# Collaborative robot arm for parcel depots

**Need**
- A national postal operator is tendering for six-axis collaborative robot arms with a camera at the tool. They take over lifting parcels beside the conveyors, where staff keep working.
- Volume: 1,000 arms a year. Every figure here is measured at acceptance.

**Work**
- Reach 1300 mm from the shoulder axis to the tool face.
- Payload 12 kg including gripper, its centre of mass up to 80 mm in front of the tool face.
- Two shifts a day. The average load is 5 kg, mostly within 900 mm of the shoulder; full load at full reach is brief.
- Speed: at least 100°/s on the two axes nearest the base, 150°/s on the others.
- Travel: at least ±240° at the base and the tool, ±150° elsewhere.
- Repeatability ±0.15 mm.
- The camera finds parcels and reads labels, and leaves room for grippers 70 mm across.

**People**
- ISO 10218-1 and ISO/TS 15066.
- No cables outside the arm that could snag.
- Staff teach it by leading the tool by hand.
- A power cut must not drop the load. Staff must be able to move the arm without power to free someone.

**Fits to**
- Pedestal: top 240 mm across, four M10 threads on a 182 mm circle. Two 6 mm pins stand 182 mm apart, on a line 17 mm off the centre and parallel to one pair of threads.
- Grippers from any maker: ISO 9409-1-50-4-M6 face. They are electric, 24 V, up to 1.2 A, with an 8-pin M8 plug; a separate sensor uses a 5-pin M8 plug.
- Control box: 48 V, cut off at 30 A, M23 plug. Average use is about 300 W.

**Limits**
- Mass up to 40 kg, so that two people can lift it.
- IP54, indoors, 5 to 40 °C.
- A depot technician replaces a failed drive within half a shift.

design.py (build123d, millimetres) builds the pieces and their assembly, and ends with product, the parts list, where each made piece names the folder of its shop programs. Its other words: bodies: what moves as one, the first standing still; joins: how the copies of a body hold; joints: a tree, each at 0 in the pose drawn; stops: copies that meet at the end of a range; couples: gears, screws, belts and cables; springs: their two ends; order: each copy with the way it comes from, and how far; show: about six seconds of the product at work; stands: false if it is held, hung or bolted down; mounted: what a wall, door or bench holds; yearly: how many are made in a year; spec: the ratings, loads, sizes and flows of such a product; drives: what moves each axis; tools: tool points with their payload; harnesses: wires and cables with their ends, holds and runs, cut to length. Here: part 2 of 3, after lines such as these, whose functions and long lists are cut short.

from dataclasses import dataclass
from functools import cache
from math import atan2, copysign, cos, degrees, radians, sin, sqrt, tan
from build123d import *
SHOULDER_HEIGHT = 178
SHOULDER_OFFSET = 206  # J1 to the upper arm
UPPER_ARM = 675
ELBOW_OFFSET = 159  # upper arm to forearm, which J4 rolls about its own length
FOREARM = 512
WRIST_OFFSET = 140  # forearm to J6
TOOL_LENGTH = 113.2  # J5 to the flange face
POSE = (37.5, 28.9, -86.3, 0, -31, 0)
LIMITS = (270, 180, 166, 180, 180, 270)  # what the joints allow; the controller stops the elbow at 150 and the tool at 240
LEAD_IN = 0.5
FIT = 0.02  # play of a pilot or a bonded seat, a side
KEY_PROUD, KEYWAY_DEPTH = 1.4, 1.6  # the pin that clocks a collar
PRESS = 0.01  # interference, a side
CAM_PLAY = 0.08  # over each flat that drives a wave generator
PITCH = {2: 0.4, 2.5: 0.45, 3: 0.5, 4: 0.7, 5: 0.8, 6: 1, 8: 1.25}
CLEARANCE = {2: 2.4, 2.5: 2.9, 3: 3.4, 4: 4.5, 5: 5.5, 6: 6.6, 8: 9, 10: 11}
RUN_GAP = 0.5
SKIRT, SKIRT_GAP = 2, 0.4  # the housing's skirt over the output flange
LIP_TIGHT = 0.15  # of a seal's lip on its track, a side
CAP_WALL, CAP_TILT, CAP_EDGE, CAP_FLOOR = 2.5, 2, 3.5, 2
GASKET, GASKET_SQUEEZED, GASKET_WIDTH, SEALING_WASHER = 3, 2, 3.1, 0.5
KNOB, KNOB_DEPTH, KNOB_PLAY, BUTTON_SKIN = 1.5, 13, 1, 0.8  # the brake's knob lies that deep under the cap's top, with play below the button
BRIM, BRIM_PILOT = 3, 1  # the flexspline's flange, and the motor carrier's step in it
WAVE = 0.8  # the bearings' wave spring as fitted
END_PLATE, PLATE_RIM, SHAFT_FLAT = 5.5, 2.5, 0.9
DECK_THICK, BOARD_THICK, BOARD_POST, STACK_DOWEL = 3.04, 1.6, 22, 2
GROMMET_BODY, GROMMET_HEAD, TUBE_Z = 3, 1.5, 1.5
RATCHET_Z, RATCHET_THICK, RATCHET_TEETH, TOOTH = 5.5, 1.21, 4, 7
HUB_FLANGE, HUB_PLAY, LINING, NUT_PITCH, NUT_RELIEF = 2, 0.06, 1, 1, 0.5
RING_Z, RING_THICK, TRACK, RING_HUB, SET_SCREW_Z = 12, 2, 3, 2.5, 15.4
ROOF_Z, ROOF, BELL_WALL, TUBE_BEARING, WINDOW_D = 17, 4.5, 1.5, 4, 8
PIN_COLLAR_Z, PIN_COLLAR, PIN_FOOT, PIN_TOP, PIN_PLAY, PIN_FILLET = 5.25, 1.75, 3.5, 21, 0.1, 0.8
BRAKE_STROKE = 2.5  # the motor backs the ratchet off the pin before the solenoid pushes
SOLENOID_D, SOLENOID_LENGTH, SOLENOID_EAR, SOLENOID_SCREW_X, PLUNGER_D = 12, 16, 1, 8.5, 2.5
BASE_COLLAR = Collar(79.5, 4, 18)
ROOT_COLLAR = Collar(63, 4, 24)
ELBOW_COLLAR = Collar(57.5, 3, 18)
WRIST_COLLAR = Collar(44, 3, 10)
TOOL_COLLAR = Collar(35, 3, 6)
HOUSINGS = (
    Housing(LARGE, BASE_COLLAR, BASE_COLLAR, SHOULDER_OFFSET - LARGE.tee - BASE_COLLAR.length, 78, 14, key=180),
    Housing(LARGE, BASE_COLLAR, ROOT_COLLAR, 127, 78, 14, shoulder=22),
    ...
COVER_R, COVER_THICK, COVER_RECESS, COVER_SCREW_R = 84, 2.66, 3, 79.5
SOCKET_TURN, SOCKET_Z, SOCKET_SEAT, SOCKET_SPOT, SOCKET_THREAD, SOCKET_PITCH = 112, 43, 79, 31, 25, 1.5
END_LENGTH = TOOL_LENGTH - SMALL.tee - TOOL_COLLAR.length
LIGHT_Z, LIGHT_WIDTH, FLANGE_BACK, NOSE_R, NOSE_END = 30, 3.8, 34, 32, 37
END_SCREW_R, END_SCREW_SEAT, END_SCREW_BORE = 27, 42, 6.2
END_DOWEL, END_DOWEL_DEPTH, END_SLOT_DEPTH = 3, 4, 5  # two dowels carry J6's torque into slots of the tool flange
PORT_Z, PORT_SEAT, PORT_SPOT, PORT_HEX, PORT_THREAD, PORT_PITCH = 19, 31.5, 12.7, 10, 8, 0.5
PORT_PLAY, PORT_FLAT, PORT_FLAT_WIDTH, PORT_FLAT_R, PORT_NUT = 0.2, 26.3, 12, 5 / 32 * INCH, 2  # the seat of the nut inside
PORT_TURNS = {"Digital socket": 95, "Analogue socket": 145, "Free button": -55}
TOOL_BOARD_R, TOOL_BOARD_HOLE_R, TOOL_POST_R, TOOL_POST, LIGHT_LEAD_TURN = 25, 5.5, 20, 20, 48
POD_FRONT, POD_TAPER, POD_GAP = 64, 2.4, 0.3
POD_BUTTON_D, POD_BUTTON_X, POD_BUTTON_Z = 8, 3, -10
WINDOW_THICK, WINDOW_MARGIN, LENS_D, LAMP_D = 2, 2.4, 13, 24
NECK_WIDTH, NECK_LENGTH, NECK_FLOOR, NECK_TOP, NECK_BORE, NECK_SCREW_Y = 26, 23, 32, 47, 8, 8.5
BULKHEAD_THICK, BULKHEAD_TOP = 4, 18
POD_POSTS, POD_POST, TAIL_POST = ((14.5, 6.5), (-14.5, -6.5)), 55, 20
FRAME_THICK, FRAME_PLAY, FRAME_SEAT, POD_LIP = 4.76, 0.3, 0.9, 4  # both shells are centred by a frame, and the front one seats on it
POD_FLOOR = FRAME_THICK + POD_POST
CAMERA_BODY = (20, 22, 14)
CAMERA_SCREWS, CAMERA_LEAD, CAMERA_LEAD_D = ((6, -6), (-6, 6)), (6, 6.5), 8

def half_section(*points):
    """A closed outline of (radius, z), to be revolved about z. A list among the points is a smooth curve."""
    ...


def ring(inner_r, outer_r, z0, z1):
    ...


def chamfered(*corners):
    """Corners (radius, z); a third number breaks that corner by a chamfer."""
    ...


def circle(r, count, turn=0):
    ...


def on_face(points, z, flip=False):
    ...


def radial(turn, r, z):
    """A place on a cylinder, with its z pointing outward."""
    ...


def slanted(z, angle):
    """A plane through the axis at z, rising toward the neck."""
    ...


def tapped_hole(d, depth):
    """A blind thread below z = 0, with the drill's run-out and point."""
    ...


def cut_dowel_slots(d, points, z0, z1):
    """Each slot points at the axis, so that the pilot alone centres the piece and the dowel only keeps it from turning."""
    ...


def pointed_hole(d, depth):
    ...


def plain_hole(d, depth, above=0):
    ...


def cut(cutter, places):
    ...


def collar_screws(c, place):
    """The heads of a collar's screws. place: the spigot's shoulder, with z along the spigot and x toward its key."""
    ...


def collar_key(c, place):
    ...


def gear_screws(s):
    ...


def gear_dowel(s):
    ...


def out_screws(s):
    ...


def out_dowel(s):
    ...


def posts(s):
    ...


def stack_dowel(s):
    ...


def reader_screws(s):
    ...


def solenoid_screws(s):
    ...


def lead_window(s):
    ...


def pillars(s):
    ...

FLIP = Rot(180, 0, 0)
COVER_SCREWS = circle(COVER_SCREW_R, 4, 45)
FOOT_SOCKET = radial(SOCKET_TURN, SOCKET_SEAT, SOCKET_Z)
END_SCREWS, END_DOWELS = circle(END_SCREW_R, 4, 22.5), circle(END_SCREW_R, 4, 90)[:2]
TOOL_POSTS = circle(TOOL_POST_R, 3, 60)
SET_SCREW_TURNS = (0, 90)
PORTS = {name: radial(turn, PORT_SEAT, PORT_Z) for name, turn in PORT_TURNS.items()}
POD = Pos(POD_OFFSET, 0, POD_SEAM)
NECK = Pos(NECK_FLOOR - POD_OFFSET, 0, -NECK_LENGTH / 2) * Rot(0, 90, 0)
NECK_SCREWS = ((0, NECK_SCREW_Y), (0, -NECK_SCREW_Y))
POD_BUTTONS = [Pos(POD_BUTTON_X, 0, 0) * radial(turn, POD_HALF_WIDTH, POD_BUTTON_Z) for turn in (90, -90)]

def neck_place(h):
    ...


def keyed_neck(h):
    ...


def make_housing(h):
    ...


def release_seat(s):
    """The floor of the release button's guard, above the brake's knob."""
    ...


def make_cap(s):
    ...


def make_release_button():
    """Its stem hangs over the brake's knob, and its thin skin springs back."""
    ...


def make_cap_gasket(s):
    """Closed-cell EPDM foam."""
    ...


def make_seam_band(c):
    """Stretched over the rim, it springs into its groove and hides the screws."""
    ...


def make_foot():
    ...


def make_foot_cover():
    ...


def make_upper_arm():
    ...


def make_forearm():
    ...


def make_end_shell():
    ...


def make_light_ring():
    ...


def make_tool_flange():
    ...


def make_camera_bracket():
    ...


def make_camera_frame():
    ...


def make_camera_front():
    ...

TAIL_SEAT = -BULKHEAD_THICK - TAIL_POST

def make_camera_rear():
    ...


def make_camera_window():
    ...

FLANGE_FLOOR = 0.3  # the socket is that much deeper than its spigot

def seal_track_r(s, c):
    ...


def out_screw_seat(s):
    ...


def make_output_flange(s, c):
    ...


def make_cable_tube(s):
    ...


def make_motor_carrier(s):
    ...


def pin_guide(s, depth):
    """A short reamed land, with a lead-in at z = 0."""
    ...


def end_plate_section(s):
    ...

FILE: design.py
def make_end_plate(s):
    with BuildPart() as plate:
        revolve(half_section(*end_plate_section(s)))
        cut(plain_hole(CLEARANCE[s.small], 0, PLATE_RIM), on_face(posts(s), s.carrier_end))
        cut(plain_hole(STACK_DOWEL + FIT, 0, PLATE_RIM), on_face(stack_dowel(s), s.carrier_end))
        cut(pin_guide(s, END_PLATE), on_face([(0, s.pin_r)], s.plate_top))
    return plate.part


def flatted_bore(s, r, play):
    """A hole that goes over an end of the motor shaft, with its two driving flats."""
    with BuildSketch() as bore:
        Circle(r)
        Rectangle(2 * (s.shaft_r - SHAFT_FLAT + play), 3 * r, mode=Mode.INTERSECT)
    return bore.sketch


def journal_r(s):
    return s.shaft_r + PRESS / 2  # ground to k5


def motor_shaft_section(s):
    bore_r, collar_r, seat_r, step = s.shaft_bore / 2, s.shoulder_r + 1, journal_r(s), s.shaft_step
    nose, front, rear, end = s.hub_top - s.seal_width + RUN_GAP, s.front_z + s.bearing_width, s.rear_z + s.bearing_width, s.plate_top + RING_Z - RUN_GAP
    return chamfered((bore_r, nose), (s.nose_r, nose, 0.4), (s.nose_r, step), (seat_r, step, 0.3), (seat_r, front), (s.shoulder_r, front),
                     (s.shoulder_r, s.stack_z - 3), (collar_r, s.stack_z - 3), (collar_r, s.stack_z), (s.shoulder_r, s.stack_z), (s.shoulder_r, s.rear_z, 0.3),
                     (seat_r, s.rear_z), (seat_r, rear), (s.shaft_r, rear + LEAD_IN), (s.shaft_r, end, LEAD_IN), (bore_r, end))


def shaft_flats(s):
    """From and to: under the wave generator, and under the brake's hub."""
    return (s.hub_top, s.spline_end + 4), (s.rear_z + s.bearing_width - 0.3, s.plate_top + RING_Z - RUN_GAP)


def make_motor_shaft(s):
    with BuildPart() as shaft:
        revolve(half_section(*motor_shaft_section(s)))
        revolve(ring(s.clip_r, s.shoulder_r, s.clip_z - s.clip_groove, s.clip_z), mode=Mode.SUBTRACT)  # DIN 471
        for start, end in shaft_flats(s):
            with BuildSketch(Plane.XY.offset(start)):
                with PolarLocations(s.shaft_r, 2):
                    Rectangle(2 * SHAFT_FLAT, 2 * s.shaft_r)
            extrude(amount=end - start, mode=Mode.SUBTRACT)
    return shaft.part


def brake_hub_section(s):
    bore_r, foot, top = s.shaft_r - SHAFT_FLAT - 0.2, s.rear_z + s.bearing_width, s.plate_top + RATCHET_Z - LINING
    return chamfered((bore_r, foot), (s.shoulder_r, foot), (s.shoulder_r, s.plate_top + RUN_GAP), (s.shoulder_r + 2, top - HUB_FLANGE),
                     (s.ratchet_r, top - HUB_FLANGE, 0.3), (s.ratchet_r, top), (bore_r, top))


def make_brake_hub(s):
    with BuildPart() as hub:
        revolve(half_section(*brake_hub_section(s)))
        extrude(flatted_bore(s, s.shaft_r + HUB_PLAY, HUB_PLAY), s.roof_z, mode=Mode.SUBTRACT)
    return hub.part


def make_ratchet(s):
    """Small and light, and slips on the hub's lining under shock."""
    with BuildPart() as ratchet:
        with BuildSketch() as outline:
            with PolarLocations(s.ratchet_r, RATCHET_TEETH, 45):
                Rectangle(2 * TOOTH, TOOTH)
            Circle(s.pin_r - s.catch.d / 2 - RUN_GAP, mode=Mode.INTERSECT)
            Circle(s.ratchet_r)
            fillet([v for v in outline.vertices() if abs(v.Y) > 1], 0.5)
            Circle(s.shaft_r + 0.15, mode=Mode.SUBTRACT)
        extrude(amount=RATCHET_THICK)
    return ratchet.part


def brake_nut_section(s):
    top, pilot_r, recess_r = s.nut_thick, s.ring_r - TRACK - FIT, s.ring_hub_r + TRACK + RUN_GAP
    return chamfered((s.shaft_r, 0), (s.ring_r - 2.5, 0), (s.ring_r - 2.5, NUT_RELIEF), (s.ring_r, NUT_RELIEF, 0.2), (s.ring_r, top), (pilot_r, top), (pilot_r, top + 1),
                     (recess_r, top + 1), (recess_r, top - RUN_GAP), (s.shaft_r, top - RUN_GAP))


def spanner_holes(s):
    return [radial(turn, s.ring_r, (NUT_RELIEF + s.nut_thick) / 2) for turn in (0, 180)]


def make_brake_nut(s):
    """Sets the slip torque, by a hook spanner in its rim, and carries the motor's encoder ring."""
    with BuildPart() as nut:
        revolve(half_section(*brake_nut_section(s)))
        cut(pointed_hole(2, 2.5), spanner_holes(s))
    return nut.part


def catch_pin_section(c):
    r, top = c.d / 2, PIN_COLLAR_Z + PIN_COLLAR
    return chamfered((0, -PIN_FOOT), (r, -PIN_FOOT, 0.3), (r, PIN_COLLAR_Z), (c.collar_r, PIN_COLLAR_Z), (c.collar_r, top, 0.2), (r, top), (r, PIN_TOP, 0.3), (0, PIN_TOP))


def make_catch_pin(c):
    with BuildPart() as pin:
        revolve(half_section(*catch_pin_section(c)))
        fillet(pin.edges().filter_by(GeomType.CIRCLE).filter_by_position(Axis.Z, 1, PIN_TOP - 1).group_by(SortBy.RADIUS)[0], PIN_FILLET)
    return pin.part


def make_brake_spring(c):
    with BuildPart() as spring:
        revolve(ring(c.spring_d / 2 - c.wire, c.spring_d / 2, 0, PIN_COLLAR_Z))
    return spring.part


def encoder_bell_section(s):
    foot, outer_r, boss_r, relief_r = s.deck_z - PLATE_RIM, s.bell_r + BELL_WALL, s.tube_bore_r + 2, s.tube_bearing_r - 1
    return chamfered((s.bell_r, foot, 0.4), (s.carrier_r, foot), (s.carrier_r, s.deck_z, 0.3), (outer_r, s.deck_z), (outer_r, s.roof_top, LEAD_IN),
                     (s.tube_bearing_r + 2.5, s.roof_top), (s.tube_bearing_r + 1, s.roof_top + 1.5), (boss_r, s.roof_top + 1.5), (boss_r, s.bell_top, 0.3),
                     (s.tube_bore_r, s.bell_top, LEAD_IN), (s.tube_bore_r, s.tube_top + RUN_GAP), (relief_r, s.tube_top + RUN_GAP), (relief_r, s.tube_top),
                     (s.tube_bearing_r + FIT / 2, s.tube_top), (s.tube_bearing_r + FIT / 2, s.roof_z, 0.3), (s.bell_r, s.roof_z))


def make_encoder_bell(s):
    """Centred on the end plate. It holds the cable tube's bearing and the reader in bores of one chucking, the catch pin's upper end, and the solenoid."""
    with BuildPart() as bell:
        revolve(half_section(*encoder_bell_section(s)))
        cut(plain_hole(CLEARANCE[s.small], PLATE_RIM), on_face(posts(s), s.deck_z))
        cut(plain_hole(STACK_DOWEL + FIT, PLATE_RIM), on_face(stack_dowel(s), s.deck_z))
        cut(plain_hole(2, ROOF), on_face(reader_screws(s) + solenoid_screws(s), s.roof_top))
        cut(pin_guide(s, ROOF), on_face([(0, s.pin_r)], s.roof_z, flip=True))
        cut(plain_hole(WINDOW_D, 3), [lead_window(s)])
    return bell.part


def deck_radii(s):
    return max(s.bell_r + BELL_WALL + RUN_GAP, s.post_r - 6), s.carrier_r


def make_deck(s):
    """A ring that the board's posts clamp to the motor carrier's wall. Its arms carry the cap's pillars."""
    inner_r, outer_r = deck_radii(s)
    with BuildPart() as deck:
        with BuildSketch():
            Circle(outer_r)
            with PolarLocations(s.pillar_r + s.small + 0.7 - 12, s.pillars, s.pillar_turn):
                RectangleRounded(24, 4 * s.small + 1, s.small + 1)
            Circle(inner_r, mode=Mode.SUBTRACT)
        extrude(amount=DECK_THICK)
        for d, points in ((CLEARANCE[s.small], posts(s)), (s.small, pillars(s))):
            cut(plain_hole(d, DECK_THICK), on_face(points, DECK_THICK))
    return deck.part


def board_bore_r(s):
    return s.tube_bore_r + 2.5


def drive_board_holes(s):
    """(x, y, diameter): for the grommet, the solenoid and the four screws."""
    return [(0, 0, 2 * board_bore_r(s)), (0, s.pin_r, SOLENOID_D + 1), *[(x, y, s.small + 0.2) for x, y in posts(s)]]


def coax_pair(x, y):
    return {"J8": (x, y, 180), "J9": (x + 5.5, y, 0)}


def drive_plugs(s):
    """(x, y, turn): the bus along the axis and through the neck, the motor, the brake, the encoders."""
    row = board_bore_r(s) + 2.5
    return {"J1": (-s.axis_plug, -1, 0), "J6": (2 - s.axis_plug, row, 0), "J2": (s.neck_plug, -2, 180), "J7": (s.neck_plug + 6.5, row, 0), **coax_pair(row - 0.5, row),
            "J3": (0, 11 - s.board_r, 0), "J4": (11, s.pin_r + 6.5, 0), "J5": (-0.76 * s.board_r, -0.31 * s.board_r, 90)}


def power_nets(poles, plus="+48V"):
    """By pin, for a plug with that many wires to a pole."""
    return [*[plus] * poles, "PE", *["GND"] * poles, "PE"]


BRAKE_NETS, ENCODER_NETS = ["+48V_BRAKE", "BRAKE"], ["+3V3", "GND", "ENC_CLK", "ENC_DATA", "ENC_MOTOR", "ENC_OUTPUT"]
TOOL_BOARD_HOLES = [(0, 0, 2 * TOOL_BOARD_HOLE_R), *[(x, y, 2.7) for x, y in TOOL_POSTS]]
TOOL_PLUGS = {"J1": (-1, -18, 90), "J6": (-13.5, -10, 0), **coax_pair(11, -10.3), "J2": (-1, 11, 0), "J3": (-11.5, 1, 90), "J4": (2, -9.7, 0),
              "J5": (10, 9.5, 0), "J10": (17, 9.5, 0), "J7": (-12, 15, 0)}
TOOL_NETS = {
    "J2": ("digital socket", ["+24V_TOOL", "DI0", "DI1", "DI2", "DO0", "DO1", "DO2", "GND"]),
    "J3": ("analogue socket", ["+24V_SENSOR", "DI3", "DO3", "AI", "GND"]),
    "J4": ("free button", ["FREE", "GND"]),
    "J5": ("point button", ["POINT", "GND"]),
    "J10": ("vision button", ["VISION", "GND"]),
    "J7": ("light ring", ["+5V", "LIGHT", "GND"]),
}


def make_board(r, holes):
    with BuildPart() as board:
        with BuildSketch():
            Circle(r)
            for x, y, d in holes:
                with Locations((x, y)):
                    Circle(d / 2, mode=Mode.SUBTRACT)
        extrude(amount=BOARD_THICK)
    return board.part


def make_drive_board(s):
    return make_board(s.board_r, drive_board_holes(s))


def make_tool_board():
    return make_board(TOOL_BOARD_R, TOOL_BOARD_HOLES)


# ================================================================ bought pieces
CAP_HEADS = {2: (3.8, 1.5), 2.5: (4.5, 2), 3: (5.5, 2.5), 4: (7, 3), 5: (8.5, 4)}  # head, key
BUTTON_HEADS = {2.5: (4.7, 1.4, 1.5), 3: (5.7, 1.65, 2)}  # head, height, key
CUP_WALL, GEAR_SEAL_CORD, GEAR_SEAL_DEPTH, READER_THICK = 0.5, 1, 0.8, 1.6
SOCKET_DEPTH, PORT_DEPTH, POD_BUTTON_DEPTH = 10, 8, 8


def make_screw(standard, d, length):
    if standard == "ISO4762":
        head, key = CAP_HEADS[d]
        top, outline = d, chamfered((d / 2, 0), (head / 2, 0), (head / 2, d, d / 10), (0, d))
    elif standard == "ISO7380":
        head, top, key = BUTTON_HEADS[d]
        outline = [(d / 2, 0), (head / 2, 0), (head / 2, 0.15 * top), (0.42 * head, 0.55 * top), (0.24 * head, top), (0, top)]
    else:
        top, key, outline = 0, (d + 1) / 2, [(d / 2, -0.62 * d), (1.12 * d, 0), (0, 0)]
    with BuildPart() as screw:
        revolve(half_section((0, -length), (d / 2, -length), *outline))
        with BuildSketch(Plane.XY.offset(top)):
            RegularPolygon(key / 2, 6, major_radius=False)
        extrude(amount=-0.4 * d, mode=Mode.SUBTRACT)
    return screw.part


def standoff_thread(length):
    return min(length - 1, 7)


def make_standoff(d, length, stud):
    with BuildPart() as standoff:
        with BuildSketch():
            RegularPolygon(d - 0.25, 6, major_radius=False, rotation=15)
        extrude(amount=length)
        revolve(ring(0, d / 2, -stud, 0))
        revolve(ring(0, d / 2, length - standoff_thread(length), length), mode=Mode.SUBTRACT)
    return standoff.part


def make_dowel(d, length):
    with BuildPart() as dowel:
        revolve(half_section(*chamfered((0, 0), (d / 2, 0, d / 10), (d / 2, length, d / 10), (0, length))))
    return dowel.part


def make_o_ring(bore, cord):
    with BuildPart() as seal:
        Torus((bore + cord) / 2, cord / 2)
    return seal.part


def make_lip_seal(track_r, outer_r, width):
    """One springless lip, open toward +z."""
    heel_r, lip_r = track_r + 0.3, track_r - LIP_TIGHT
    with BuildPart() as seal:
        revolve(half_section((heel_r, 0), (outer_r + 2 * FIT, 0), (outer_r + 2 * FIT, width), (outer_r - 1, width), (outer_r - 1, 1), (heel_r + 0.6, 1),
                             (heel_r + 0.3, width - 0.4), (heel_r, width - 0.4), (lip_r, width - 0.8), (heel_r, 1)))
    return seal.part


def make_circlip(s):
    """DIN 471."""
    with BuildPart() as clip:
        with BuildSketch():
            Circle(s.shaft_r + 2)
            with Locations((s.shaft_r, 0)):
                RectangleRounded(7, 9, 1.5)
                Rectangle(10, 1.5, mode=Mode.SUBTRACT)
            with Locations([(s.shaft_r + 1.6, y) for y in (-2.6, 2.6)]):
                Circle(0.85, mode=Mode.SUBTRACT)
            Circle(s.clip_r, mode=Mode.SUBTRACT)
        extrude(amount=s.clip_thick)
    return clip.part


def make_ring(inner_r, outer_r, z0, z1):
    with BuildPart() as plain:
        revolve(ring(inner_r, outer_r, z0, z1))
        chamfer(plain.edges().filter_by(GeomType.CIRCLE), 0.3)
    return plain.part


def raceway(s, gap):
    middle = (s.seat + s.gear_end - BRIM) / 2
    return (s.race_r + gap, middle - s.roller), (s.race_r + gap + s.roller, middle), (s.race_r + gap, middle + s.roller)


def seal_groove(pilot_r, z0, z1):
    """For the O-ring just outside a pilot of the gear."""
    return ring(pilot_r + 0.85, pilot_r + GEAR_SEAL_CORD + 1.15, z0, z1)


def cut_gear_holes(s):
    cut(plain_hole(CLEARANCE[s.gear_screw], s.gear_length), on_face(gear_screws(s), s.gear_end))
    cut_dowel_slots(s.dowel, gear_dowel(s), s.seat, s.gear_end)


def make_roller_inner_ring(s):
    bore_r, top = s.cup_r + 1.5, s.gear_end - BRIM
    with BuildPart() as inner:
        revolve(half_section((bore_r, s.spline_end), (s.race_r, s.spline_end), *raceway(s, 0), (s.race_r, top), (bore_r, top)))
        revolve(ring(s.spline_r, s.gear_r, s.spline_end, s.seat + RUN_GAP), mode=Mode.SUBTRACT)
        cut(tapped_hole(s.gear_screw, 2 * s.gear_screw), on_face(out_screws(s), s.spline_end, flip=True))
    return inner.part


def make_roller_outer_ring(s):
    top = s.gear_end - BRIM
    with BuildPart() as outer:
        revolve(half_section(*chamfered((s.gear_r, s.seat, LEAD_IN), (s.race_r + 0.05, s.seat), *raceway(s, 0.05), (s.race_r + 0.05, top), (s.gear_r, top))))
        cut_gear_holes(s)
    return outer.part


def make_circular_spline(s):
    teeth_r, recess = s.cup_r + 0.1, s.hub_top + 0.1
    with BuildPart() as spline:
        revolve(half_section(*chamfered((s.boss_r, s.web, 0.3), (s.spline_r, s.web, 0.3), (s.spline_r, s.spline_end), (teeth_r, s.spline_end), (teeth_r, recess), (s.boss_r, recess))))
        revolve(seal_groove(s.cup_r, s.web, s.web + GEAR_SEAL_DEPTH), mode=Mode.SUBTRACT)
        cut(plain_hole(CLEARANCE[s.gear_screw], s.spline_thick), on_face(out_screws(s), s.spline_end))
        cut_dowel_slots(s.dowel, out_dowel(s), s.web, s.spline_end)
    return spline.part


def make_flexspline(s):
    """A hat: toothed tube, diaphragm and brim."""
    bore_r, diaphragm, under = s.cup_r - CUP_WALL, s.gear_end - BRIM_PILOT - RUN_GAP, s.gear_end - BRIM
    with BuildPart() as hat:
        revolve(half_section(*chamfered((bore_r, s.cam_z), (s.cup_r, s.cam_z), (s.cup_r, diaphragm - CUP_WALL), (s.brim_r + RUN_GAP, diaphragm - CUP_WALL), (s.brim_r + RUN_GAP, under),
                                        (s.gear_r, under), (s.gear_r, s.gear_end), (s.brim_r, s.gear_end, 0.3), (s.brim_r, diaphragm), (bore_r, diaphragm))))
        revolve(seal_groove(s.brim_r, s.gear_end - GEAR_SEAL_DEPTH, s.gear_end), mode=Mode.SUBTRACT)
        cut_gear_holes(s)
    return hat.part


def make_wave_generator(s):
    """The shaft's ground journal centres its hub, between the front bearing and a circlip.
    Medium retaining compound fills the play at the flats, so that they add no backlash."""
    width, outer_r = s.spline_end - s.cam_z, s.cup_r - CUP_WALL - 0.05
    with BuildPart() as cam:
        revolve(half_section((0, s.clip_z), (s.shaft_r + 5.5, s.clip_z), (s.shaft_r + 5.5, s.cam_z), (outer_r, s.cam_z), (outer_r, s.spline_end), (s.shoulder_r + 2, s.spline_end),
                             (s.shoulder_r + 2, s.front_z - 5), (s.shoulder_r, s.front_z - 3), (s.shoulder_r, s.front_z), (0, s.front_z)))
        for z in (s.cam_z, s.cam_z + 0.75 * width):  # the gaps beside the thin bearing's balls
            revolve(ring(outer_r - 1 - width / 2, outer_r - 1, z, z + width / 4), mode=Mode.SUBTRACT)
        extrude(flatted_bore(s, journal_r(s), CAM_PLAY), s.spline_end, mode=Mode.SUBTRACT)
        revolve(ring(0, journal_r(s), s.spline_end, s.front_z), mode=Mode.SUBTRACT)
    return cam.part


def make_stator(s):
    with BuildPart() as stator:
        revolve(ring(s.rotor_r + 0.5, s.stator_r - FIT, s.stack_z, s.stack_z + s.stack))
        chamfer(stator.edges().filter_by(GeomType.CIRCLE), 0.3)
        revolve(ring(s.rotor_r + 1.5, s.stator_r - 2.5, s.stator_z, s.stator_z + s.stator_length))
    return stator.part


def make_rotor(s):
    return make_ring(s.shoulder_r + FIT, s.rotor_r, s.stack_z, s.stack_z + s.stack)


def make_bearing_ring(seat_r, track_r, width):
    """The inner or the outer ring of a ball bearing."""
    r, ball = track_r + 0.05 * (seat_r > track_r), width / 7
    with BuildPart() as race:
        revolve(half_section(*chamfered((seat_r, 0, 0.3), (r, 0), (r, 0.3 * width), (r + ball, width / 2), (r, 0.7 * width), (r, width), (seat_r, width, 0.3))))
    return race.part


def make_preload_spring(s):
    return make_ring(s.bearing_r - 2, s.bearing_r - 0.2, 0, WAVE)


def make_disc_spring(s):
    d, land = s.discs, 0.6
    inner_r, outer_r = d.inner / 2, d.outer / 2
    underside = [(inner_r, d.fitted - d.thick), (inner_r + land, d.fitted - d.thick), (outer_r - land, 0), (outer_r, 0)]
    with BuildPart() as disc:
        revolve(half_section(*underside, *[(r, z + d.thick) for r, z in underside[::-1]]))
    return disc.part


def make_washer(inner_r, outer_r, thick):
    with BuildPart() as washer:
        revolve(ring(inner_r, outer_r, 0, thick))
    return washer.part


def make_lining(s):
    return make_washer(*s.lining, LINING)


def make_motor_encoder_ring(s):
    return make_ring(s.ring_r - TRACK, s.ring_r, 0, RING_THICK)


def set_screws(s):
    return [radial(turn, s.ring_hub_r, SET_SCREW_Z - RING_Z) for turn in SET_SCREW_TURNS]


def make_output_encoder_ring(s):
    with BuildPart() as magnet:
        revolve(ring(s.tube_end_r, s.ring_hub_r + TRACK, 0, RING_THICK))
        revolve(ring(s.tube_end_r, s.ring_hub_r, 0, ROOF_Z - RING_Z - 0.3))
        cut(plain_hole(2, RING_HUB + 1), set_screws(s))
    return magnet.part


def make_set_screw(d, length):
    with BuildPart() as screw:
        revolve(half_section(*chamfered((0, -length), (d / 2, -length, d / 8), (d / 2, 0), (0, 0))))
        with BuildSketch():
            RegularPolygon(0.225 * d, 6, major_radius=False)
        extrude(amount=-0.4 * d, mode=Mode.SUBTRACT)
    return screw.part


def make_encoder_reader(s):
    """Two heads face each other across the axis, so that a ring's run-out cancels."""
    with BuildPart() as reader:
        revolve(half_section(*chamfered((s.ring_hub_r + RUN_GAP, 0), (s.bell_r - 0.05, 0, 0.4), (s.bell_r - 0.05, -READER_THICK), (s.ring_hub_r + RUN_GAP, -READER_THICK))))
        with BuildSketch(Plane.XY.offset(-READER_THICK)):
            with PolarLocations(s.ring_hub_r + 0.6, 2):
                Rectangle(s.ring_r - s.ring_hub_r - 0.6, 5, align=(Align.MIN, Align.CENTER))
        extrude(amount=-0.9)
        cut(plain_hole(CLEARANCE[2], READER_THICK), on_face(reader_screws(s), 0))
        cut(plain_hole(s.catch.d + 1, READER_THICK), on_face([(0, s.pin_r)], 0))
    return reader.part


def make_solenoid():
    with BuildPart() as case:
        with BuildSketch():
            SlotCenterToCenter(2 * SOLENOID_SCREW_X, 4.5)
        extrude(amount=SOLENOID_EAR)
        revolve(ring(0, SOLENOID_D / 2, 0, SOLENOID_LENGTH))
        cut(plain_hole(PLUNGER_D + 0.1, 0, SOLENOID_LENGTH), [Location()])
        cut(plain_hole(CLEARANCE[2], 0, SOLENOID_EAR), on_face(circle(SOLENOID_SCREW_X, 2), 0))
    return case.part


def make_plunger(rod):
    """Its foot only bears on the catch pin's end; its knob frees the brake by hand. With a rod, a collar stays behind as the stop."""
    r, foot, knob = PLUNGER_D / 2, PIN_TOP - ROOF_Z - ROOF, SOLENOID_LENGTH + BRAKE_STROKE
    top = knob + rod
    raised = [(r, knob + KNOB), (r, top), (r + 2, top), (r + 2, top + KNOB)] if rod else []
    with BuildPart() as plunger:
        revolve(half_section((0, foot), (r + 0.4, foot), (r + 0.4, 0), (r, 0), (r, knob), (r + 2, knob), (r + 2, knob + KNOB), *raised, (0, top + KNOB)))
    return plunger.part


def make_grommet(s):
    with BuildPart() as grommet:
        revolve(ring(s.bundle / 2, 1.04 * s.tube_bore_r, -GROMMET_BODY, 0))
        revolve(ring(s.bundle / 2, s.tube_bore_r + 2, 0, GROMMET_HEAD))
    return grommet.part


def make_foot_socket():
    with BuildPart() as socket:  # M23 power and signal socket
        revolve(half_section((0, -SOCKET_DEPTH), (SOCKET_THREAD / 2, -SOCKET_DEPTH), (SOCKET_THREAD / 2, 0), (15, 0), (15, 5), (11.5, 5), (11.5, 22),
                             (10, 22), (10, 8), (0, 8)))
    return socket.part


def make_tool_socket():
    with BuildPart() as socket:  # M8 sensor socket, IEC 61076-2-104
        with BuildSketch():
            RegularPolygon(PORT_HEX / 2, 6, major_radius=False, rotation=30)
        extrude(amount=3)
        revolve(ring(0, PORT_THREAD / 2, -PORT_DEPTH, 0))
        revolve(ring(2.6, 3.5, -2, 3), mode=Mode.SUBTRACT)
    return socket.part


def make_port_nut():
    with BuildPart() as nut:
        with BuildSketch():
            RegularPolygon(PORT_HEX / 2, 6, major_radius=False, rotation=30)
            Circle(PORT_THREAD / 2, mode=Mode.SUBTRACT)
        extrude(amount=PORT_NUT)
    return nut.part


def make_free_button():
    with BuildPart() as button:
        revolve(half_section(*chamfered((0, -PORT_DEPTH), (PORT_THREAD / 2, -PORT_DEPTH), (PORT_THREAD / 2, 0), (6, 0), (6, 3.2, 0.5), (4, 3.2), (4, 4.2, 0.6), (0, 4.2))))
    return button.part


def make_pod_button():
    r = POD_BUTTON_D / 2 - FIT
    with BuildPart() as button:
        revolve(half_section(*chamfered((0, -POD_BUTTON_DEPTH), (r, -POD_BUTTON_DEPTH), (r, -0.4), (r - 1, -0.4), (r - 1, 0.3, 0.4), (0, 0.3))))
    return button.part


def make_light_strip():
    return make_ring(NOSE_R, NOSE_R + 1, 0, LIGHT_WIDTH)


def make_camera():
    body, lamp = CAMERA_BODY[2], POD_FLOOR - 4
    with BuildPart() as camera:
        Box(*CAMERA_BODY, align=(Align.CENTER, Align.CENTER, Align.MIN))
        revolve(half_section((0, body), (9, body), (9, lamp), (LAMP_D / 2 - 0.5, lamp), (LAMP_D / 2 - 0.5, POD_FLOOR), (LENS_D / 2, POD_FLOOR),
                             (LENS_D / 2, POD_FRONT - 0.3), (0, POD_FRONT - 0.3)))
        cut(plain_hole(2, 0, 5), on_face(CAMERA_SCREWS, 0))
    return camera.part


SHOULDER = Pos(0, 0, SHOULDER_HEIGHT) * Rot(0, 0, 90 + POSE[0])
UPPER = SHOULDER * Pos(SHOULDER_OFFSET, 0, 0) * Rot(POSE[1], 0, 0)
ELBOW = UPPER * Pos(-ELBOW_OFFSET, 0, UPPER_ARM) * Rot(POSE[2], 0, 0)
FORE = ELBOW * Rot(0, 0, POSE[3])
WRIST = FORE * Pos(WRIST_OFFSET, 0, FOREARM) * Rot(POSE[4], 0, 0)
END = WRIST * Pos(0, 0, TOOL_LENGTH - END_LENGTH) * Rot(0, 0, POSE[5] - 90)

# For each joint, where its axis meets its neck's: turned with the housing, and turned with the output
TEES = (
    (SHOULDER, Pos(0, 0, SHOULDER_HEIGHT)),
    (UPPER * Rot(0, 90, 180), SHOULDER * Pos(SHOULDER_OFFSET, 0, 0) * Rot(0, 90, 180)),
    (UPPER * Pos(0, 0, UPPER_ARM) * Rot(0, 90, 0), ELBOW * Pos(ELBOW_OFFSET, 0, 0) * Rot(0, 90, 0)),
    (ELBOW * FLIP, FORE * FLIP),
    (FORE * Pos(0, 0, FOREARM) * Rot(0, -90, 180), WRIST * Pos(-WRIST_OFFSET, 0, 0) * Rot(0, -90, 180)),
    (WRIST * Rot(0, 180, 0), WRIST * Rot(0, 0, POSE[5] - 90) * FLIP),
)
CASES, OUTPUTS = ([tees[k] * Pos(0, 0, -h.size.tee) for tees, h in zip(TEES, HOUSINGS)] for k in (0, 1))
NECKS = [case * neck_place(h) for case, h in zip(CASES, HOUSINGS)]
RIMS = [output * Pos(0, 0, -h.front.length) for output, h in zip(OUTPUTS, HOUSINGS)]

UP, DOWN = (0, 0, 1), (0, 0, -1)
LINKS = ("foot", "shoulder", "upper arm", "elbow", "forearm", "wrist", "tool")
WARM_GREY, PALE_GREY, PALE_PLASTIC, DARK_PLASTIC, DARK_RUBBER = "#86817d paint", "#a4a8ae paint", "#a4a8ae plastic", "#353535 plastic", "#2a2a2a plastic"

pieces, solids, places = {}, {}, {}
bodies = {link: [] for link in LINKS}
joins, joints, couples, stops, springs, drives = [], [], [], [], [], []


def point(place, *at):
    return [round(v, 4) for v in (place * Pos(*at)).position]


def way(place, along):
    return [round(v, 6) for v in (place * Pos(*along)).position - place.position]


def made(folder, material, finish):
    return {"folder": folder, "material": material, "finish": finish}


def bought(name, material, grams, finish=None, threads=()):
    return {"bought": name, "material": material, "finish": finish or material, "grams": round(grams, 2), "threads": list(threads)}


def thread(male, d, z0, z1, at=(0, 0), pitch=None):
    return {"male": male, "d": d, "pitch": pitch or PITCH[d], "from": [*at, z0], "to": [*at, z1]}


def fit(name, about, body, where, make, *sizes):
    """Adds copies of a piece to a body, and gives their names."""
    pieces[name], solids[name] = about, (make, sizes)
    first = len(places.setdefault(name, []))
    places[name] += where if isinstance(where, list) else [where]
    names = [f"{name}-{k + 1}" for k in range(first, len(places[name]))]
    bodies.setdefault(body, []).extend(names)
    return names


def screws(standard, d, length, body, where):
    """Screws and standoffs that clamp metal are set in medium threadlocker"""
    kind = {"ISO4762": "Socket", "ISO7380": "Button", "ISO10642": "Countersunk"}[standard]
    return fit(f"{kind} screw M{d}x{length}", {"bought": f"{standard} M{d}x{length}", "finish": "blackened steel"}, body, where, make_screw, standard, d, length)


def sealed_screws(d, length, body, where):
    """Button screws, each on a sealing washer: the washers, and the screws."""
    about = bought(f"nylon sealing washer {d} x {2 * d:g} x {SEALING_WASHER}", "PA6", 0.01, "black plastic")
    washers = fit(f"Sealing washer M{d}", about, body, where, make_washer, d / 2, d, SEALING_WASHER)
    return washers, screws("ISO7380", d, length, body, [place * Pos(0, 0, SEALING_WASHER) for place in where])


def standoffs(d, length, stud, body, where, material="brass"):
    threads = thread(True, d, 0, -stud), thread(False, d, length, length - standoff_thread(length))
    about = bought(f"male-female hex standoff M{d} x {length}, stud {stud} long", material, length * d * d / 45, threads=threads)
    return fit(f"Standoff M{d}x{length}", about, body, where, make_standoff, d, length, stud)


def dowel(d, length, body, where):
    """An m6 pin, driven into H7 holes."""
    return fit(f"Dowel {d}x{length}", {"bought": f"ISO2338 {d}x{length}"}, body, where, make_dowel, d, length)


def o_ring(bore, cord, body, where):
    return fit(f"O-ring {bore:g}x{cord}", {"bought": f"ORING {bore:g}x{cord}"}, body, where, make_o_ring, bore, cord)


def lip_seal(track_r, outer_r, width, body, where):
    sizes = f"{2 * track_r:g}x{2 * outer_r:g}x{width}"
    about = bought(f"springless NBR radial shaft seal {sizes}", "rubber NBR", track_r * width ** 2 / 120, "black rubber")
    return fit(f"Lip seal {sizes}", about, body, where, make_lip_seal, track_r, outer_r, width)


def join(first, second, how):
    joins.extend([a, b, how] for a in first for b in second)


def put(copies, place, along, travel):
    return {"put": copies, "from": way(place, along), "travel": travel}


def group(name, first, *steps):
    return {"group": name, "steps": [{"put": first}, *steps]}


def put_group(name, place, along, travel, first, *steps):
    return group(name, first, *steps), put([f"@{name}"], place, along, travel)


def spots(place, points, z, flip=False):
    return [place * spot for spot in on_face(points, z, flip)]

class Joint:
    """One joint with all its pieces. The housings of J1 and J2 turn with their links; from J3 on, the outputs do."""

    def __init__(j, k):
        j.name, j.h, j.s, j.case, j.output = f"J{k + 1}", HOUSINGS[k], HOUSINGS[k].size, CASES[k], OUTPUTS[k]
        j.case_body, j.output_body = (LINKS[k + 1], LINKS[k]) if k < 2 else (LINKS[k], LINKS[k + 1])
        j.rotor_body, j.brake_body, j.clear = f"{j.name} rotor", f"{j.name} brake", j.s.tee + j.s.cap_end
        j.housing = fit(f"{j.name} housing", made(f"j{k + 1}_housing", "aluminium A356", WARM_GREY), j.case_body, j.case, make_housing, j.h)
        j.steps = group(j.name, j.housing, key(j.h.collar, j.case * keyed_neck(j.h), j.case_body, j.housing), *j.fit_gear(), *j.fit_motor(), *j.fit_output(), *j.fit_bell(), *j.fit_deck())
        axis = way(j.case, UP if k < 3 else DOWN)
        joints.extend([
            {"name": j.name, "type": "hinge", "on": LINKS[k], "moves": LINKS[k + 1], "at": j.at(raceway(j.s, 0)[1][1]), "axis": axis,
             "range": [-LIMITS[k] - POSE[k], LIMITS[k] - POSE[k]], "after": {j.brake_body: BRAKE_STROKE}},
            {"name": j.rotor_body, "type": "hinge", "on": j.case_body, "moves": j.rotor_body, "at": j.at(j.s.stack_z), "axis": axis},
            {"name": j.brake_body, "type": "slide", "on": j.case_body, "moves": j.brake_body, "at": j.at(j.s.roof_top, 0, j.s.pin_r), "axis": way(j.case, DOWN),
             "range": [0, BRAKE_STROKE]}])
        couples.append({"follows": j.rotor_body, "drive": j.name, "ratio": -j.s.ratio if k < 2 else j.s.ratio, "between": j.cam + j.spline, "unit": True})
        drives.append({"joint": j.name, "by": j.stator + j.rotor, "rated": j.s.rated, "peak": j.s.peak, "speed": j.s.speed, "brake": True})

    def at(j, z, x=0, y=0):
        return point(j.case, x, y, z)

    def level(j, z, y=0):
        return j.case * Pos(0, y, z)

    def sized(j, name, about, body, where, make):
        return fit(f"{name} {j.s.name}", about, body, where, make, j.s)

    def own(j, name, material, finish, body, where, make):
        return j.sized(name, made(f"{name.lower().replace(' ', '_')}_{j.s.name}", material, finish), body, where, make)

    def lower(j, copies):
        return put(copies, j.case, UP, j.clear)

    def lift(j, copies):
        return put(copies, j.case, DOWN, j.clear)

    def ball_bearing(j, name, number, radii, width, body, where):
        """The inner rings, which turn with the body, and the outer rings. radii: bore, ball track, outside."""
        bore_r, track_r, outer_r = radii
        about = bought(f"sealed ball bearing {number}-2RS", "steel", (outer_r ** 2 - bore_r ** 2) * width / 120)
        return (fit(f"{name} inner ring {j.s.name}", about, body, where, make_bearing_ring, bore_r, track_r, width),
                fit(f"{name} outer ring {j.s.name}", about, j.case_body, where, make_bearing_ring, outer_r, track_r, width))

    def fit_gear(j):
        s = j.s
        # Hat, teeth and bearing are the catalogue's. Pilots, dowel slots and hub are made to order, and sizes 25 and 17 have a narrower brim
        unit = f"hollow high-torque strain wave reducer, size {s.name}, {s.ratio}:1, with sealed crossed roller bearing"
        tapped = [thread(False, s.gear_screw, s.spline_end, s.spline_end + 2 * s.gear_screw, at) for at in out_screws(s)]
        pin = dowel(s.dowel, s.gear_dowel, j.case_body, spots(j.case, gear_dowel(s), s.gear_end + 2 - s.gear_dowel))
        j.spline = j.sized("Circular spline", bought(unit, "steel", 0.18 * s.gear_grams), j.output_body, j.output, make_circular_spline)
        outer = j.sized("Crossed roller outer ring", bought(unit, "steel", 0.35 * s.gear_grams), j.case_body, j.case, make_roller_outer_ring)
        inner = j.sized("Crossed roller inner ring", bought(unit, "steel", 0.29 * s.gear_grams, threads=tapped), j.output_body, j.output, make_roller_inner_ring)
        hat = j.sized("Flexspline", bought(unit, "steel", 0.06 * s.gear_grams), j.case_body, j.case, make_flexspline)
        j.cam = j.sized("Wave generator", bought(unit, "steel", 0.12 * s.gear_grams), j.rotor_body, j.case, make_wave_generator)
        seal = o_ring(2 * s.brim_r + 2, GEAR_SEAL_CORD, j.case_body, j.level(s.gear_end - GEAR_SEAL_DEPTH / 2))
        join(pin, j.housing, "press")
        return j.lower(pin), j.lower(j.spline + outer + inner + hat), j.lower(seal)

    def fit_motor(j):
        s = j.s
        motor = f"frameless brushless motor {2 * s.stator_r:g} mm, 48 V {s.motor}"
        carrier = j.own("Motor carrier", "aluminium 6061-T6", "aluminium", j.case_body, j.case, make_motor_carrier)
        plate = j.own("End plate", "aluminium 6061-T6", "aluminium", j.case_body, j.case, make_end_plate)
        j.shaft = j.own("Motor shaft", "alloy steel 42CrMo4", "blackened steel", j.rotor_body, j.case, make_motor_shaft)
        j.stator = j.sized("Stator", bought(motor, "steel", 0.8 * s.motor_grams, "copper"), j.case_body, j.case, make_stator)
        j.rotor = j.sized("Rotor", bought(motor, "steel", 0.2 * s.motor_grams), j.rotor_body, j.case, make_rotor)
        inner, outer = j.ball_bearing("Bearing", s.bearing, (s.shaft_r, s.shoulder_r + 0.1, s.bearing_r), s.bearing_width, j.rotor_body, [j.level(s.front_z), j.level(s.rear_z)])
        preload = j.sized("Preload spring", bought(f"wave spring washer for a {2 * s.bearing_r:g} mm bore, 2 high when free", "spring steel", 1), j.case_body,
                          j.level(s.rear_z + s.bearing_width), make_preload_spring)
        clip = j.sized("Circlip", bought(f"circlip DIN 471 {2 * s.shaft_r:g} x {s.clip_thick}", "spring steel", s.shaft_r * s.clip_thick / 8, "blackened steel") | {"flexible": True},
                       j.rotor_body, j.level(s.clip_z - s.clip_thick), make_circlip)
        pin = dowel(STACK_DOWEL, 4 * STACK_DOWEL, j.case_body, spots(j.case, stack_dowel(s), s.carrier_end - 2 * STACK_DOWEL))
        ring_screws = screws("ISO4762", s.gear_screw, s.gear_screw_length, j.case_body, spots(j.case, gear_screws(s), s.gear_end + s.carrier_flange))
        join(j.stator + outer[:1], carrier, "glue")  # the front bearing takes the wave generator's thrust; the rear one floats on its spring
        join(j.rotor, j.shaft, "glue")
        join(inner, j.shaft, "press")
        join(pin, carrier, "press")
        join(clip, j.shaft, "snap")
        rotor = put_group(f"{j.name} shaft", j.case, UP, j.clear, j.shaft, j.lower(j.rotor), j.lift([inner[0], outer[0]]), j.lower([inner[1], outer[1]]))
        motor = put_group(f"{j.name} motor", j.case, UP, j.clear, carrier, j.lower(pin), j.lower(j.stator), *rotor, j.lower(preload), j.lower(plate),
                          *j.fit_clutch(), j.lift(j.cam), j.lift(clip))
        return *motor, j.lower(ring_screws)

    def fit_output(j):
        s, c = j.s, j.h.front
        name, ring_place = "J6" if c is TOOL_COLLAR else s.name, j.level(s.plate_top + RING_Z)
        j.flange = fit(f"Output flange {name}", made(f"output_flange_{name.lower()}", "aluminium 6061-T6", "aluminium"), j.output_body, j.output, make_output_flange, s, c)
        j.tube = j.own("Cable tube", "aluminium 6061-T6", "aluminium", j.output_body, j.output, make_cable_tube)
        pin = dowel(s.dowel, s.out_dowel, j.output_body, spots(j.output, out_dowel(s), s.web - s.out_dowel_depth))
        # The rim seal's greased lip runs on the hard anodised flange, and drags about 1 Nm at the shoulder; the shaft seal keeps the gear's grease out of the hollow shaft
        rim_seal = lip_seal(seal_track_r(s, c), c.r - SKIRT, s.rim_seal, j.case_body, j.level(s.web + RUN_GAP) * FLIP)
        shaft_seal = lip_seal(s.nose_r, s.seal_r, s.seal_width, j.output_body, j.level(s.hub_top - s.seal_width))
        face_seal = o_ring(2 * s.cup_r + 2, GEAR_SEAL_CORD, j.output_body, j.level(s.web + GEAR_SEAL_DEPTH / 2))
        ring_screws = screws("ISO4762", s.gear_screw, s.out_screw_length, j.output_body, spots(j.output, out_screws(s), out_screw_seat(s), flip=True))
        tapped = [thread(False, 2, 0, 0) | {"from": point(place, 0, 0, 0), "to": point(place, 0, 0, -RING_HUB)} for place in set_screws(s)]
        magnet = j.sized("Output encoder ring", bought(f"magnet ring {2 * (s.ring_hub_r + TRACK):g} mm on a hub, 19-bit absolute track", "steel", s.ring_r / 3, "blackened steel", tapped),
                         j.output_body, ring_place, make_output_encoder_ring)
        # The ring carries no load: its set screws are only nipped, to 0.02 Nm in threadlocker, and don't dent the tube
        grubs = fit(f"Set screw M2x{RING_HUB}", {"bought": f"ISO4026 M2x{RING_HUB}"}, j.output_body, [ring_place * place for place in set_screws(s)], make_set_screw, 2, RING_HUB)
        join(j.flange, j.tube, "glue")
        join(pin + shaft_seal, j.flange, "press")
        join(rim_seal, j.housing, "press")
        output = put_group(f"{j.name} output", j.case, DOWN, j.clear, j.flange, j.lower(shaft_seal), j.lower(j.tube), j.lower(pin))
        return (j.lift(rim_seal), j.lift(face_seal), *output, j.lift(ring_screws), j.lower(magnet),
                *[put([copy], ring_place * place, UP, 5) for copy, place in zip(grubs, set_screws(s))])

    def fit_clutch(j):
        s, top, c, d, (inner_r, outer_r) = j.s, j.s.plate_top, j.s.catch, j.s.discs, j.s.lining
        pin = fit(f"Catch pin {c.d}", made(f"catch_pin_{c.d}", "alloy steel 42CrMo4", "blackened steel"), j.brake_body, j.level(top, s.pin_r), make_catch_pin, c)
        spring = fit(f"Brake spring {c.d}", made(f"brake_spring_{c.d}", "stainless steel 304", "steel"), j.case_body, j.level(top, s.pin_r), make_brake_spring, c)
        springs.append({"copy": spring[0], "from": [j.case_body, j.at(top, 0, s.pin_r)], "to": [j.brake_body, j.at(top + PIN_COLLAR_Z, 0, s.pin_r)]})
        hub = j.own("Brake hub", "aluminium 6061-T6", "aluminium", j.rotor_body, j.case, make_brake_hub)
        lining = j.sized("Friction lining", bought(f"torque limiter friction lining {2 * outer_r} x {2 * inner_r} x {LINING}", "bakelite", (outer_r ** 2 - inner_r ** 2) / 200, "#5a4632 plastic"),
                         j.rotor_body, j.level(top + RATCHET_Z - LINING), make_lining)
        ratchet = j.own("Ratchet", "spring steel", "blackened steel", j.rotor_body, j.level(top + RATCHET_Z), make_ratchet)
        discs = j.sized("Disc spring", bought(f"disc spring washer {d.outer} x {d.inner} x {d.thick}, {d.free} high when free, {d.newtons} N", "spring steel", d.outer * d.thick / 7),
                        j.rotor_body, [j.level(top + RATCHET_Z + RATCHET_THICK + k * d.thick) for k in range(d.count)], make_disc_spring)
        nut = j.own("Brake nut", "steel C45", "blackened steel", j.rotor_body, j.level(top + s.nut_z), make_brake_nut)
        pieces[f"Brake nut {s.name}"]["threads"] = [thread(False, 2 * s.shaft_r, 0, s.nut_thick - RUN_GAP, pitch=NUT_PITCH)]
        pieces[f"Motor shaft {s.name}"]["threads"] = [thread(True, 2 * s.shaft_r, top + RING_Z - RUN_GAP, top + RATCHET_Z + RATCHET_THICK, pitch=NUT_PITCH)]
        magnet = j.sized("Motor encoder ring", bought(f"magnet ring {2 * s.ring_r:g} mm, 17-bit absolute track", "steel", s.ring_r / 4, "blackened steel"),
                         j.rotor_body, j.level(top + RING_Z), make_motor_encoder_ring)
        join(lining, hub, "glue")
        join(nut, j.shaft, "glue")  # medium threadlocker, once the slip torque is set
        join(magnet, nut, "glue")
        return [j.lower([copy]) for copy in spring + pin + hub + lining + ratchet + discs + nut + magnet]

    def fit_bell(j):
        s, unit, brake = j.s, "tubular push solenoid 48 V, 1.5 W holding, 3 N open on a pulse of 0.5 A", "Brake"
        if s.rod:
            unit, brake = f"{unit}, its knob on a {s.rod:g} mm rod", "Long brake"
        j.bell = j.own("Encoder bell", "aluminium 6061-T6", "aluminium", j.case_body, j.case, make_encoder_bell)
        inner, outer = j.ball_bearing("Tube bearing", s.tube_bearing, (s.tube_end_r, s.tube_end_r + 1.1, s.tube_bearing_r), TUBE_BEARING, j.output_body, j.level(s.roof_z))
        j.reader = j.sized("Encoder reader", bought(f"two-track absolute magnetic encoder reader 3.3 V with two opposed heads, for a {2 * s.ring_r:g} mm ring", "FR4", s.ring_r / 2, "green plastic"),
                           j.case_body, j.level(s.roof_z), make_encoder_reader)
        under = screws("ISO4762", 2, 5, j.case_body, spots(j.case, reader_screws(s), s.roof_z - READER_THICK, flip=True))
        over = screws("ISO4762", 2, 5, j.case_body, spots(j.case, solenoid_screws(s), s.roof_top + SOLENOID_EAR))
        j.solenoid = fit(f"{brake} solenoid", bought(unit, "steel", 11), j.case_body, j.level(s.roof_top, s.pin_r), make_solenoid)
        plunger = fit(f"{brake} plunger", bought(unit, "steel", 1.2 + 0.045 * s.rod), j.brake_body, j.level(s.roof_top, s.pin_r), make_plunger, s.rod)
        stops.extend({"joint": j.brake_body, "at": end, "between": plunger + j.solenoid} for end in (0, BRAKE_STROKE))
        join(outer, j.bell, "glue")
        return put_group(f"{j.name} bell", j.case, UP, j.clear, j.bell, j.lift(inner + outer), j.lift(j.reader), j.lift(under), j.lower(j.solenoid + plunger), j.lower(over))

    def fit_deck(j):
        s = j.s
        deck = j.own("Deck", "aluminium 5052-H32", "aluminium", j.case_body, j.level(s.deck_z), make_deck)
        j.pillars = standoffs(s.small, s.pillar, 3, j.case_body, spots(j.case, pillars(s), s.deck_top), "steel")
        board_posts = standoffs(s.small, BOARD_POST, 14, j.case_body, spots(j.case, posts(s), s.deck_top), "steel")
        j.board = j.own("Drive board", "FR4", "green plastic", j.case_body, j.level(s.board_z), make_drive_board)
        j.board_screws = screws("ISO7380", s.small, 5, j.case_body, spots(j.case, posts(s), s.board_z + BOARD_THICK))
        # closed round the bus once that is threaded, and pushed home through the board
        j.grommet = j.sized("Cable grommet", bought(f"split cable grommet for a {2 * s.tube_bore_r:.0f} mm hole", "rubber", 1, "black rubber"), j.case_body, j.level(s.bell_top), make_grommet)
        join(j.grommet, j.bell, "press")
        return [j.lower(copies) for copies in (deck, board_posts, j.pillars, j.board, j.board_screws)]

    def close(j):
        s = j.s
        gasket = j.own("Cap gasket", "foam", DARK_RUBBER, j.case_body, j.case * slanted(s.tee + s.seam, s.slant).location, make_cap_gasket)
        cap = j.own("Cap", "PC-ABS", DARK_PLASTIC, j.case_body, j.case, make_cap)
        button = fit("Release button", made("release_button", "rubber NBR", "#d9822b plastic"), j.case_body, j.case * release_seat(s), make_release_button)
        cap_screws = sealed_screws(s.small, 8, j.case_body, spots(j.case, pillars(s), s.cap_seat + CAP_FLOOR))
        join(gasket, cap, "glue")  # the foam is self-adhesive
        join(button, cap, "glue")
        return put(j.grommet, j.case, UP, 6), *put_group(f"{j.name} cap", j.case, UP, 80, cap, put(gasket, j.case, DOWN, 20), put(button, j.case, UP, 20)), *[put(copies, j.case, UP, 20) for copies in cap_screws]


def fasten(c, place, body):
    heads = collar_screws(c, place)
    return [put([copy], head, UP, 15) for copy, head in zip(screws("ISO10642", c.screw, c.screw_length, body, heads), heads)]


def key(c, place, body, spigot):
    seat = collar_key(c, place)
    pin = dowel(c.screw, 2 * c.screw, body, seat * Pos(0, 0, KEY_PROUD - 2 * c.screw))
    join(pin, spigot, "press")
    return put(pin, seat, UP, 15)


def seam_band(c, place, body, name="Seam band", finish=DARK_RUBBER, on=()):
    band = fit(f"{name} {2 * c.r:g}", made(f"seam_band_{2 * c.r:g}", "rubber NBR", finish), body, place, make_seam_band, c)
    join(band, on, "press")
    return {"put": band, "in_place": "opened"}


J1, J2, J3, J4, J5, J6 = ARM = [Joint(k) for k in range(6)]
FLOOR, CAMERA = Location(), END * POD

foot = fit("Foot", made("foot", "aluminium A356", PALE_GREY), "foot", FLOOR, make_foot)
foot_cover = fit("Foot cover", made("foot_cover", "aluminium 5052-H32", "aluminium"), "foot", Pos(0, 0, COVER_RECESS) * FLIP, make_foot_cover)
cover_screws = screws("ISO10642", 3, 8, "foot", on_face(COVER_SCREWS, COVER_RECESS - COVER_THICK, flip=True))
foot_socket = fit("Foot socket", bought("M23 hybrid panel socket 48 V 30 A with a coax contact, with leads", "brass", 60, "steel", [thread(True, SOCKET_THREAD, 0, -SOCKET_DEPTH, pitch=SOCKET_PITCH)]),
                  "foot", FOOT_SOCKET, make_foot_socket)
upper_arm = fit("Upper arm", made("upper_arm", "aluminium A356", WARM_GREY), "upper arm", NECKS[1], make_upper_arm)
forearm = fit("Forearm", made("forearm", "aluminium A356", WARM_GREY), "forearm", RIMS[3] * FLIP, make_forearm)

port_thread = [thread(True, PORT_THREAD, 0, -PORT_DEPTH, pitch=PORT_PITCH)]
TOOL_BOARD = OUTPUTS[5] * Pos(0, 0, FLANGE_FLOOR - TOOL_POST) * FLIP
tool_posts = standoffs(2.5, TOOL_POST, 4, "tool", spots(OUTPUTS[5], TOOL_POSTS, FLANGE_FLOOR, flip=True))
tool_board = fit("Tool board", made("tool_board", "FR4", "green plastic"), "tool", TOOL_BOARD, make_tool_board)
tool_board_screws = screws("ISO7380", 2.5, 5, "tool", spots(TOOL_BOARD, TOOL_POSTS, BOARD_THICK))
end_shell = fit("End shell", made("end_shell", "aluminium 6061-T6", PALE_GREY), "tool", END, make_end_shell)
ports = {
    "Digital socket": fit("Digital socket", bought("M8 8-pin panel socket, with leads", "brass", 5, "blackened steel", port_thread), "tool", END * PORTS["Digital socket"], make_tool_socket),
    "Analogue socket": fit("Analogue socket", bought("M8 5-pin panel socket, with leads", "brass", 5, "blackened steel", port_thread), "tool", END * PORTS["Analogue socket"], make_tool_socket),
    "Free button": fit("Free button", bought("sealed push button 8 mm, with leads", "steel", 4, threads=port_thread), "tool", END * PORTS["Free button"], make_free_button)}
port_nuts = fit("Panel nut", bought(f"panel nut M8 x {PORT_PITCH}, {PORT_HEX} across flats", "brass", 0.6, "steel", [thread(False, PORT_THREAD, 0, PORT_NUT, pitch=PORT_PITCH)]),
                "tool", [END * radial(turn, PORT_FLAT - PORT_NUT, PORT_Z) for turn in PORT_TURNS.values()], make_port_nut)
light_strip = fit("Light strip", bought("flexible RGB LED strip 5 V 0.5 W", "PET", 2, "white plastic"), "tool", END * Pos(0, 0, LIGHT_Z), make_light_strip)
light_ring = fit("Light ring", made("light_ring", "PC", "#b9bdc2 plastic"), "tool", END * Pos(0, 0, LIGHT_Z), make_light_ring)
tool_flange = fit("Tool flange", made("tool_flange", "aluminium 6061-T6", "aluminium"), "tool", END, make_tool_flange)
flange_dowels = dowel(END_DOWEL, 2 * END_DOWEL_DEPTH, "tool", spots(END, END_DOWELS, NOSE_END - END_DOWEL_DEPTH))
flange_screws = screws("ISO4762", 3, 12, "tool", spots(END, END_SCREWS, END_SCREW_SEAT))

bracket = fit("Camera bracket", made("camera_bracket", "aluminium 6061-T6", PALE_GREY), "tool", CAMERA, make_camera_bracket)
bracket_screws = screws("ISO7380", 3, 20, "tool", spots(CAMERA * NECK, NECK_SCREWS, NECK_TOP - NECK_FLOOR))
camera = fit("Camera", bought("5 megapixel autofocus GMSL2 camera module with ring light, 12 V 2 W over its coax", "PC", 60, "black plastic", [thread(False, 2, 0, 5, at) for at in CAMERA_SCREWS]),
             "tool", CAMERA, make_camera)
camera_screws = screws("ISO4762", 2, 8, "tool", spots(CAMERA, CAMERA_SCREWS, -BULKHEAD_THICK, flip=True))
frame = fit("Camera frame", made("camera_frame", "aluminium 5052-H32", "aluminium"), "tool", CAMERA, make_camera_frame)
pod_posts = standoffs(2.5, POD_POST, 8, "tool", spots(CAMERA, POD_POSTS, FRAME_THICK))
tail_post = fit("Tail standoff", bought(f"male-female hex standoff M2.5 x {TAIL_POST}, stud 3.5 long", "brass", 3,
                                        threads=[thread(True, 2.5, 0, -3.5), thread(False, 2.5, TAIL_POST, TAIL_POST - standoff_thread(TAIL_POST))]),
                "tool", CAMERA * Pos(0, 0, -BULKHEAD_THICK) * FLIP, make_standoff, 2.5, TAIL_POST, 3.5)
camera_rear = fit("Camera rear shell", made("camera_rear", "PC-ABS", PALE_PLASTIC), "tool", CAMERA, make_camera_rear)
camera_front = fit("Camera front shell", made("camera_front", "PC-ABS", PALE_PLASTIC), "tool", CAMERA, make_camera_front)
window = fit("Camera window", made("camera_window", "acrylic", "#dcdcdc plastic"), "tool", CAMERA * Pos(0, 0, POD_FRONT - WINDOW_THICK), make_camera_window)
pod_buttons = fit("Teach button", bought("sealed miniature push button 8 mm, with leads", "PC", 1, PALE_PLASTIC), "tool", [CAMERA * p for p in POD_BUTTONS], make_pod_button)
tail_screw = screws("ISO7380", 2.5, 8, "tool", spots(CAMERA, [(0, 0)], TAIL_SEAT - CAP_FLOOR, flip=True))
window_screws = screws("ISO7380", 2.5, 8, "tool", spots(CAMERA, POD_POSTS, POD_FRONT))
join(flange_dowels, end_shell, "press")
join(light_strip + light_ring, end_shell, "glue")  # bedded in clear silicone
join(pod_buttons, camera_rear, "glue")

# The collars' shoulders, the foot's cover, and the pod's lip, notch and window are closed on a film of sealant that stays soft
order = [
    {"put": foot}, key(BASE_COLLAR, RIMS[0], "foot", foot), put(foot_socket, FOOT_SOCKET, UP, 30),
    J1.steps, put(["@J1"], RIMS[0], UP, 30), *fasten(BASE_COLLAR, RIMS[0], "foot"),
    J2.steps, put(["@J2"], RIMS[1], UP, 30), *fasten(BASE_COLLAR, RIMS[1], "shoulder"),
    put(upper_arm, NECKS[1], UP, 30), *fasten(ROOT_COLLAR, NECKS[1], "upper arm"),
    J3.steps, put(["@J3"], NECKS[2], DOWN, 30), *fasten(ELBOW_COLLAR, NECKS[2], "upper arm"),
    J4.steps, put(["@J4"], RIMS[2], DOWN, 30), *fasten(ELBOW_COLLAR, RIMS[2], "elbow"),
    *put_group("keyed forearm", RIMS[3], DOWN, 30, forearm, key(ELBOW_COLLAR, RIMS[3], "forearm", forearm)), *fasten(ELBOW_COLLAR, RIMS[3], "forearm"),
    J5.steps, put(["@J5"], NECKS[4], DOWN, 30), *fasten(WRIST_COLLAR, NECKS[4], "forearm"),
    J6.steps, put(["@J6"], RIMS[4], DOWN, 30), *fasten(WRIST_COLLAR, RIMS[4], "wrist"),
    *[put(copies, END, UP, 30) for copies in (tool_posts, tool_board, tool_board_screws)],
    *put_group(
        "end module", END, UP, 40, end_shell, key(TOOL_COLLAR, RIMS[5], "tool", end_shell), put(flange_dowels, END, UP, 20),
        *[put(copies, END * PORTS[name], UP, 20) for name, copies in ports.items()], *[put([nut], END * place, DOWN, 8) for nut, place in zip(port_nuts, PORTS.values())],
        put(light_strip, END, UP, 20), put(light_ring, END, UP, 20), put(bracket, CAMERA * NECK, UP, 20), put(bracket_screws, CAMERA * NECK, UP, 60),
        put(frame, END, UP, 20), put(pod_posts, END, UP, 20), put(camera, END, UP, 70), put(camera_screws, END, DOWN, 50), put(tail_post, END, DOWN, 50),
        *put_group("rear shell", END, DOWN, 50, camera_rear, *[put([copy], CAMERA * p, UP, 15) for copy, p in zip(pod_buttons, POD_BUTTONS)]),
        put(tail_screw, END, DOWN, 30), put(camera_front, END, UP, 70), put(window, END, UP, 20), put(window_screws, END, UP, 20)),
    *fasten(TOOL_COLLAR, RIMS[5], "tool"),
    put(tool_flange, END, UP, 70), put(flange_screws, END, UP, 70),
    put(foot_cover, FLOOR, DOWN, 20), put(cover_screws, FLOOR, DOWN, 20),
    *[step for j in ARM for step in j.close()],
    seam_band(BASE_COLLAR, RIMS[0], "foot", "Foot band", PALE_PLASTIC, J1.flange),
    seam_band(BASE_COLLAR, RIMS[1], "shoulder", "Shoulder band", "#86817d plastic", J2.flange),
    *[seam_band(j.h.front, rim, j.output_body, on=j.flange) for j, rim in zip(ARM[2:], RIMS[2:])],
    seam_band(ROOT_COLLAR, NECKS[1], "upper arm", on=upper_arm),
    seam_band(ELBOW_COLLAR, NECKS[2], "upper arm", on=upper_arm),
    seam_band(WRIST_COLLAR, NECKS[4], "forearm", on=forearm),
]
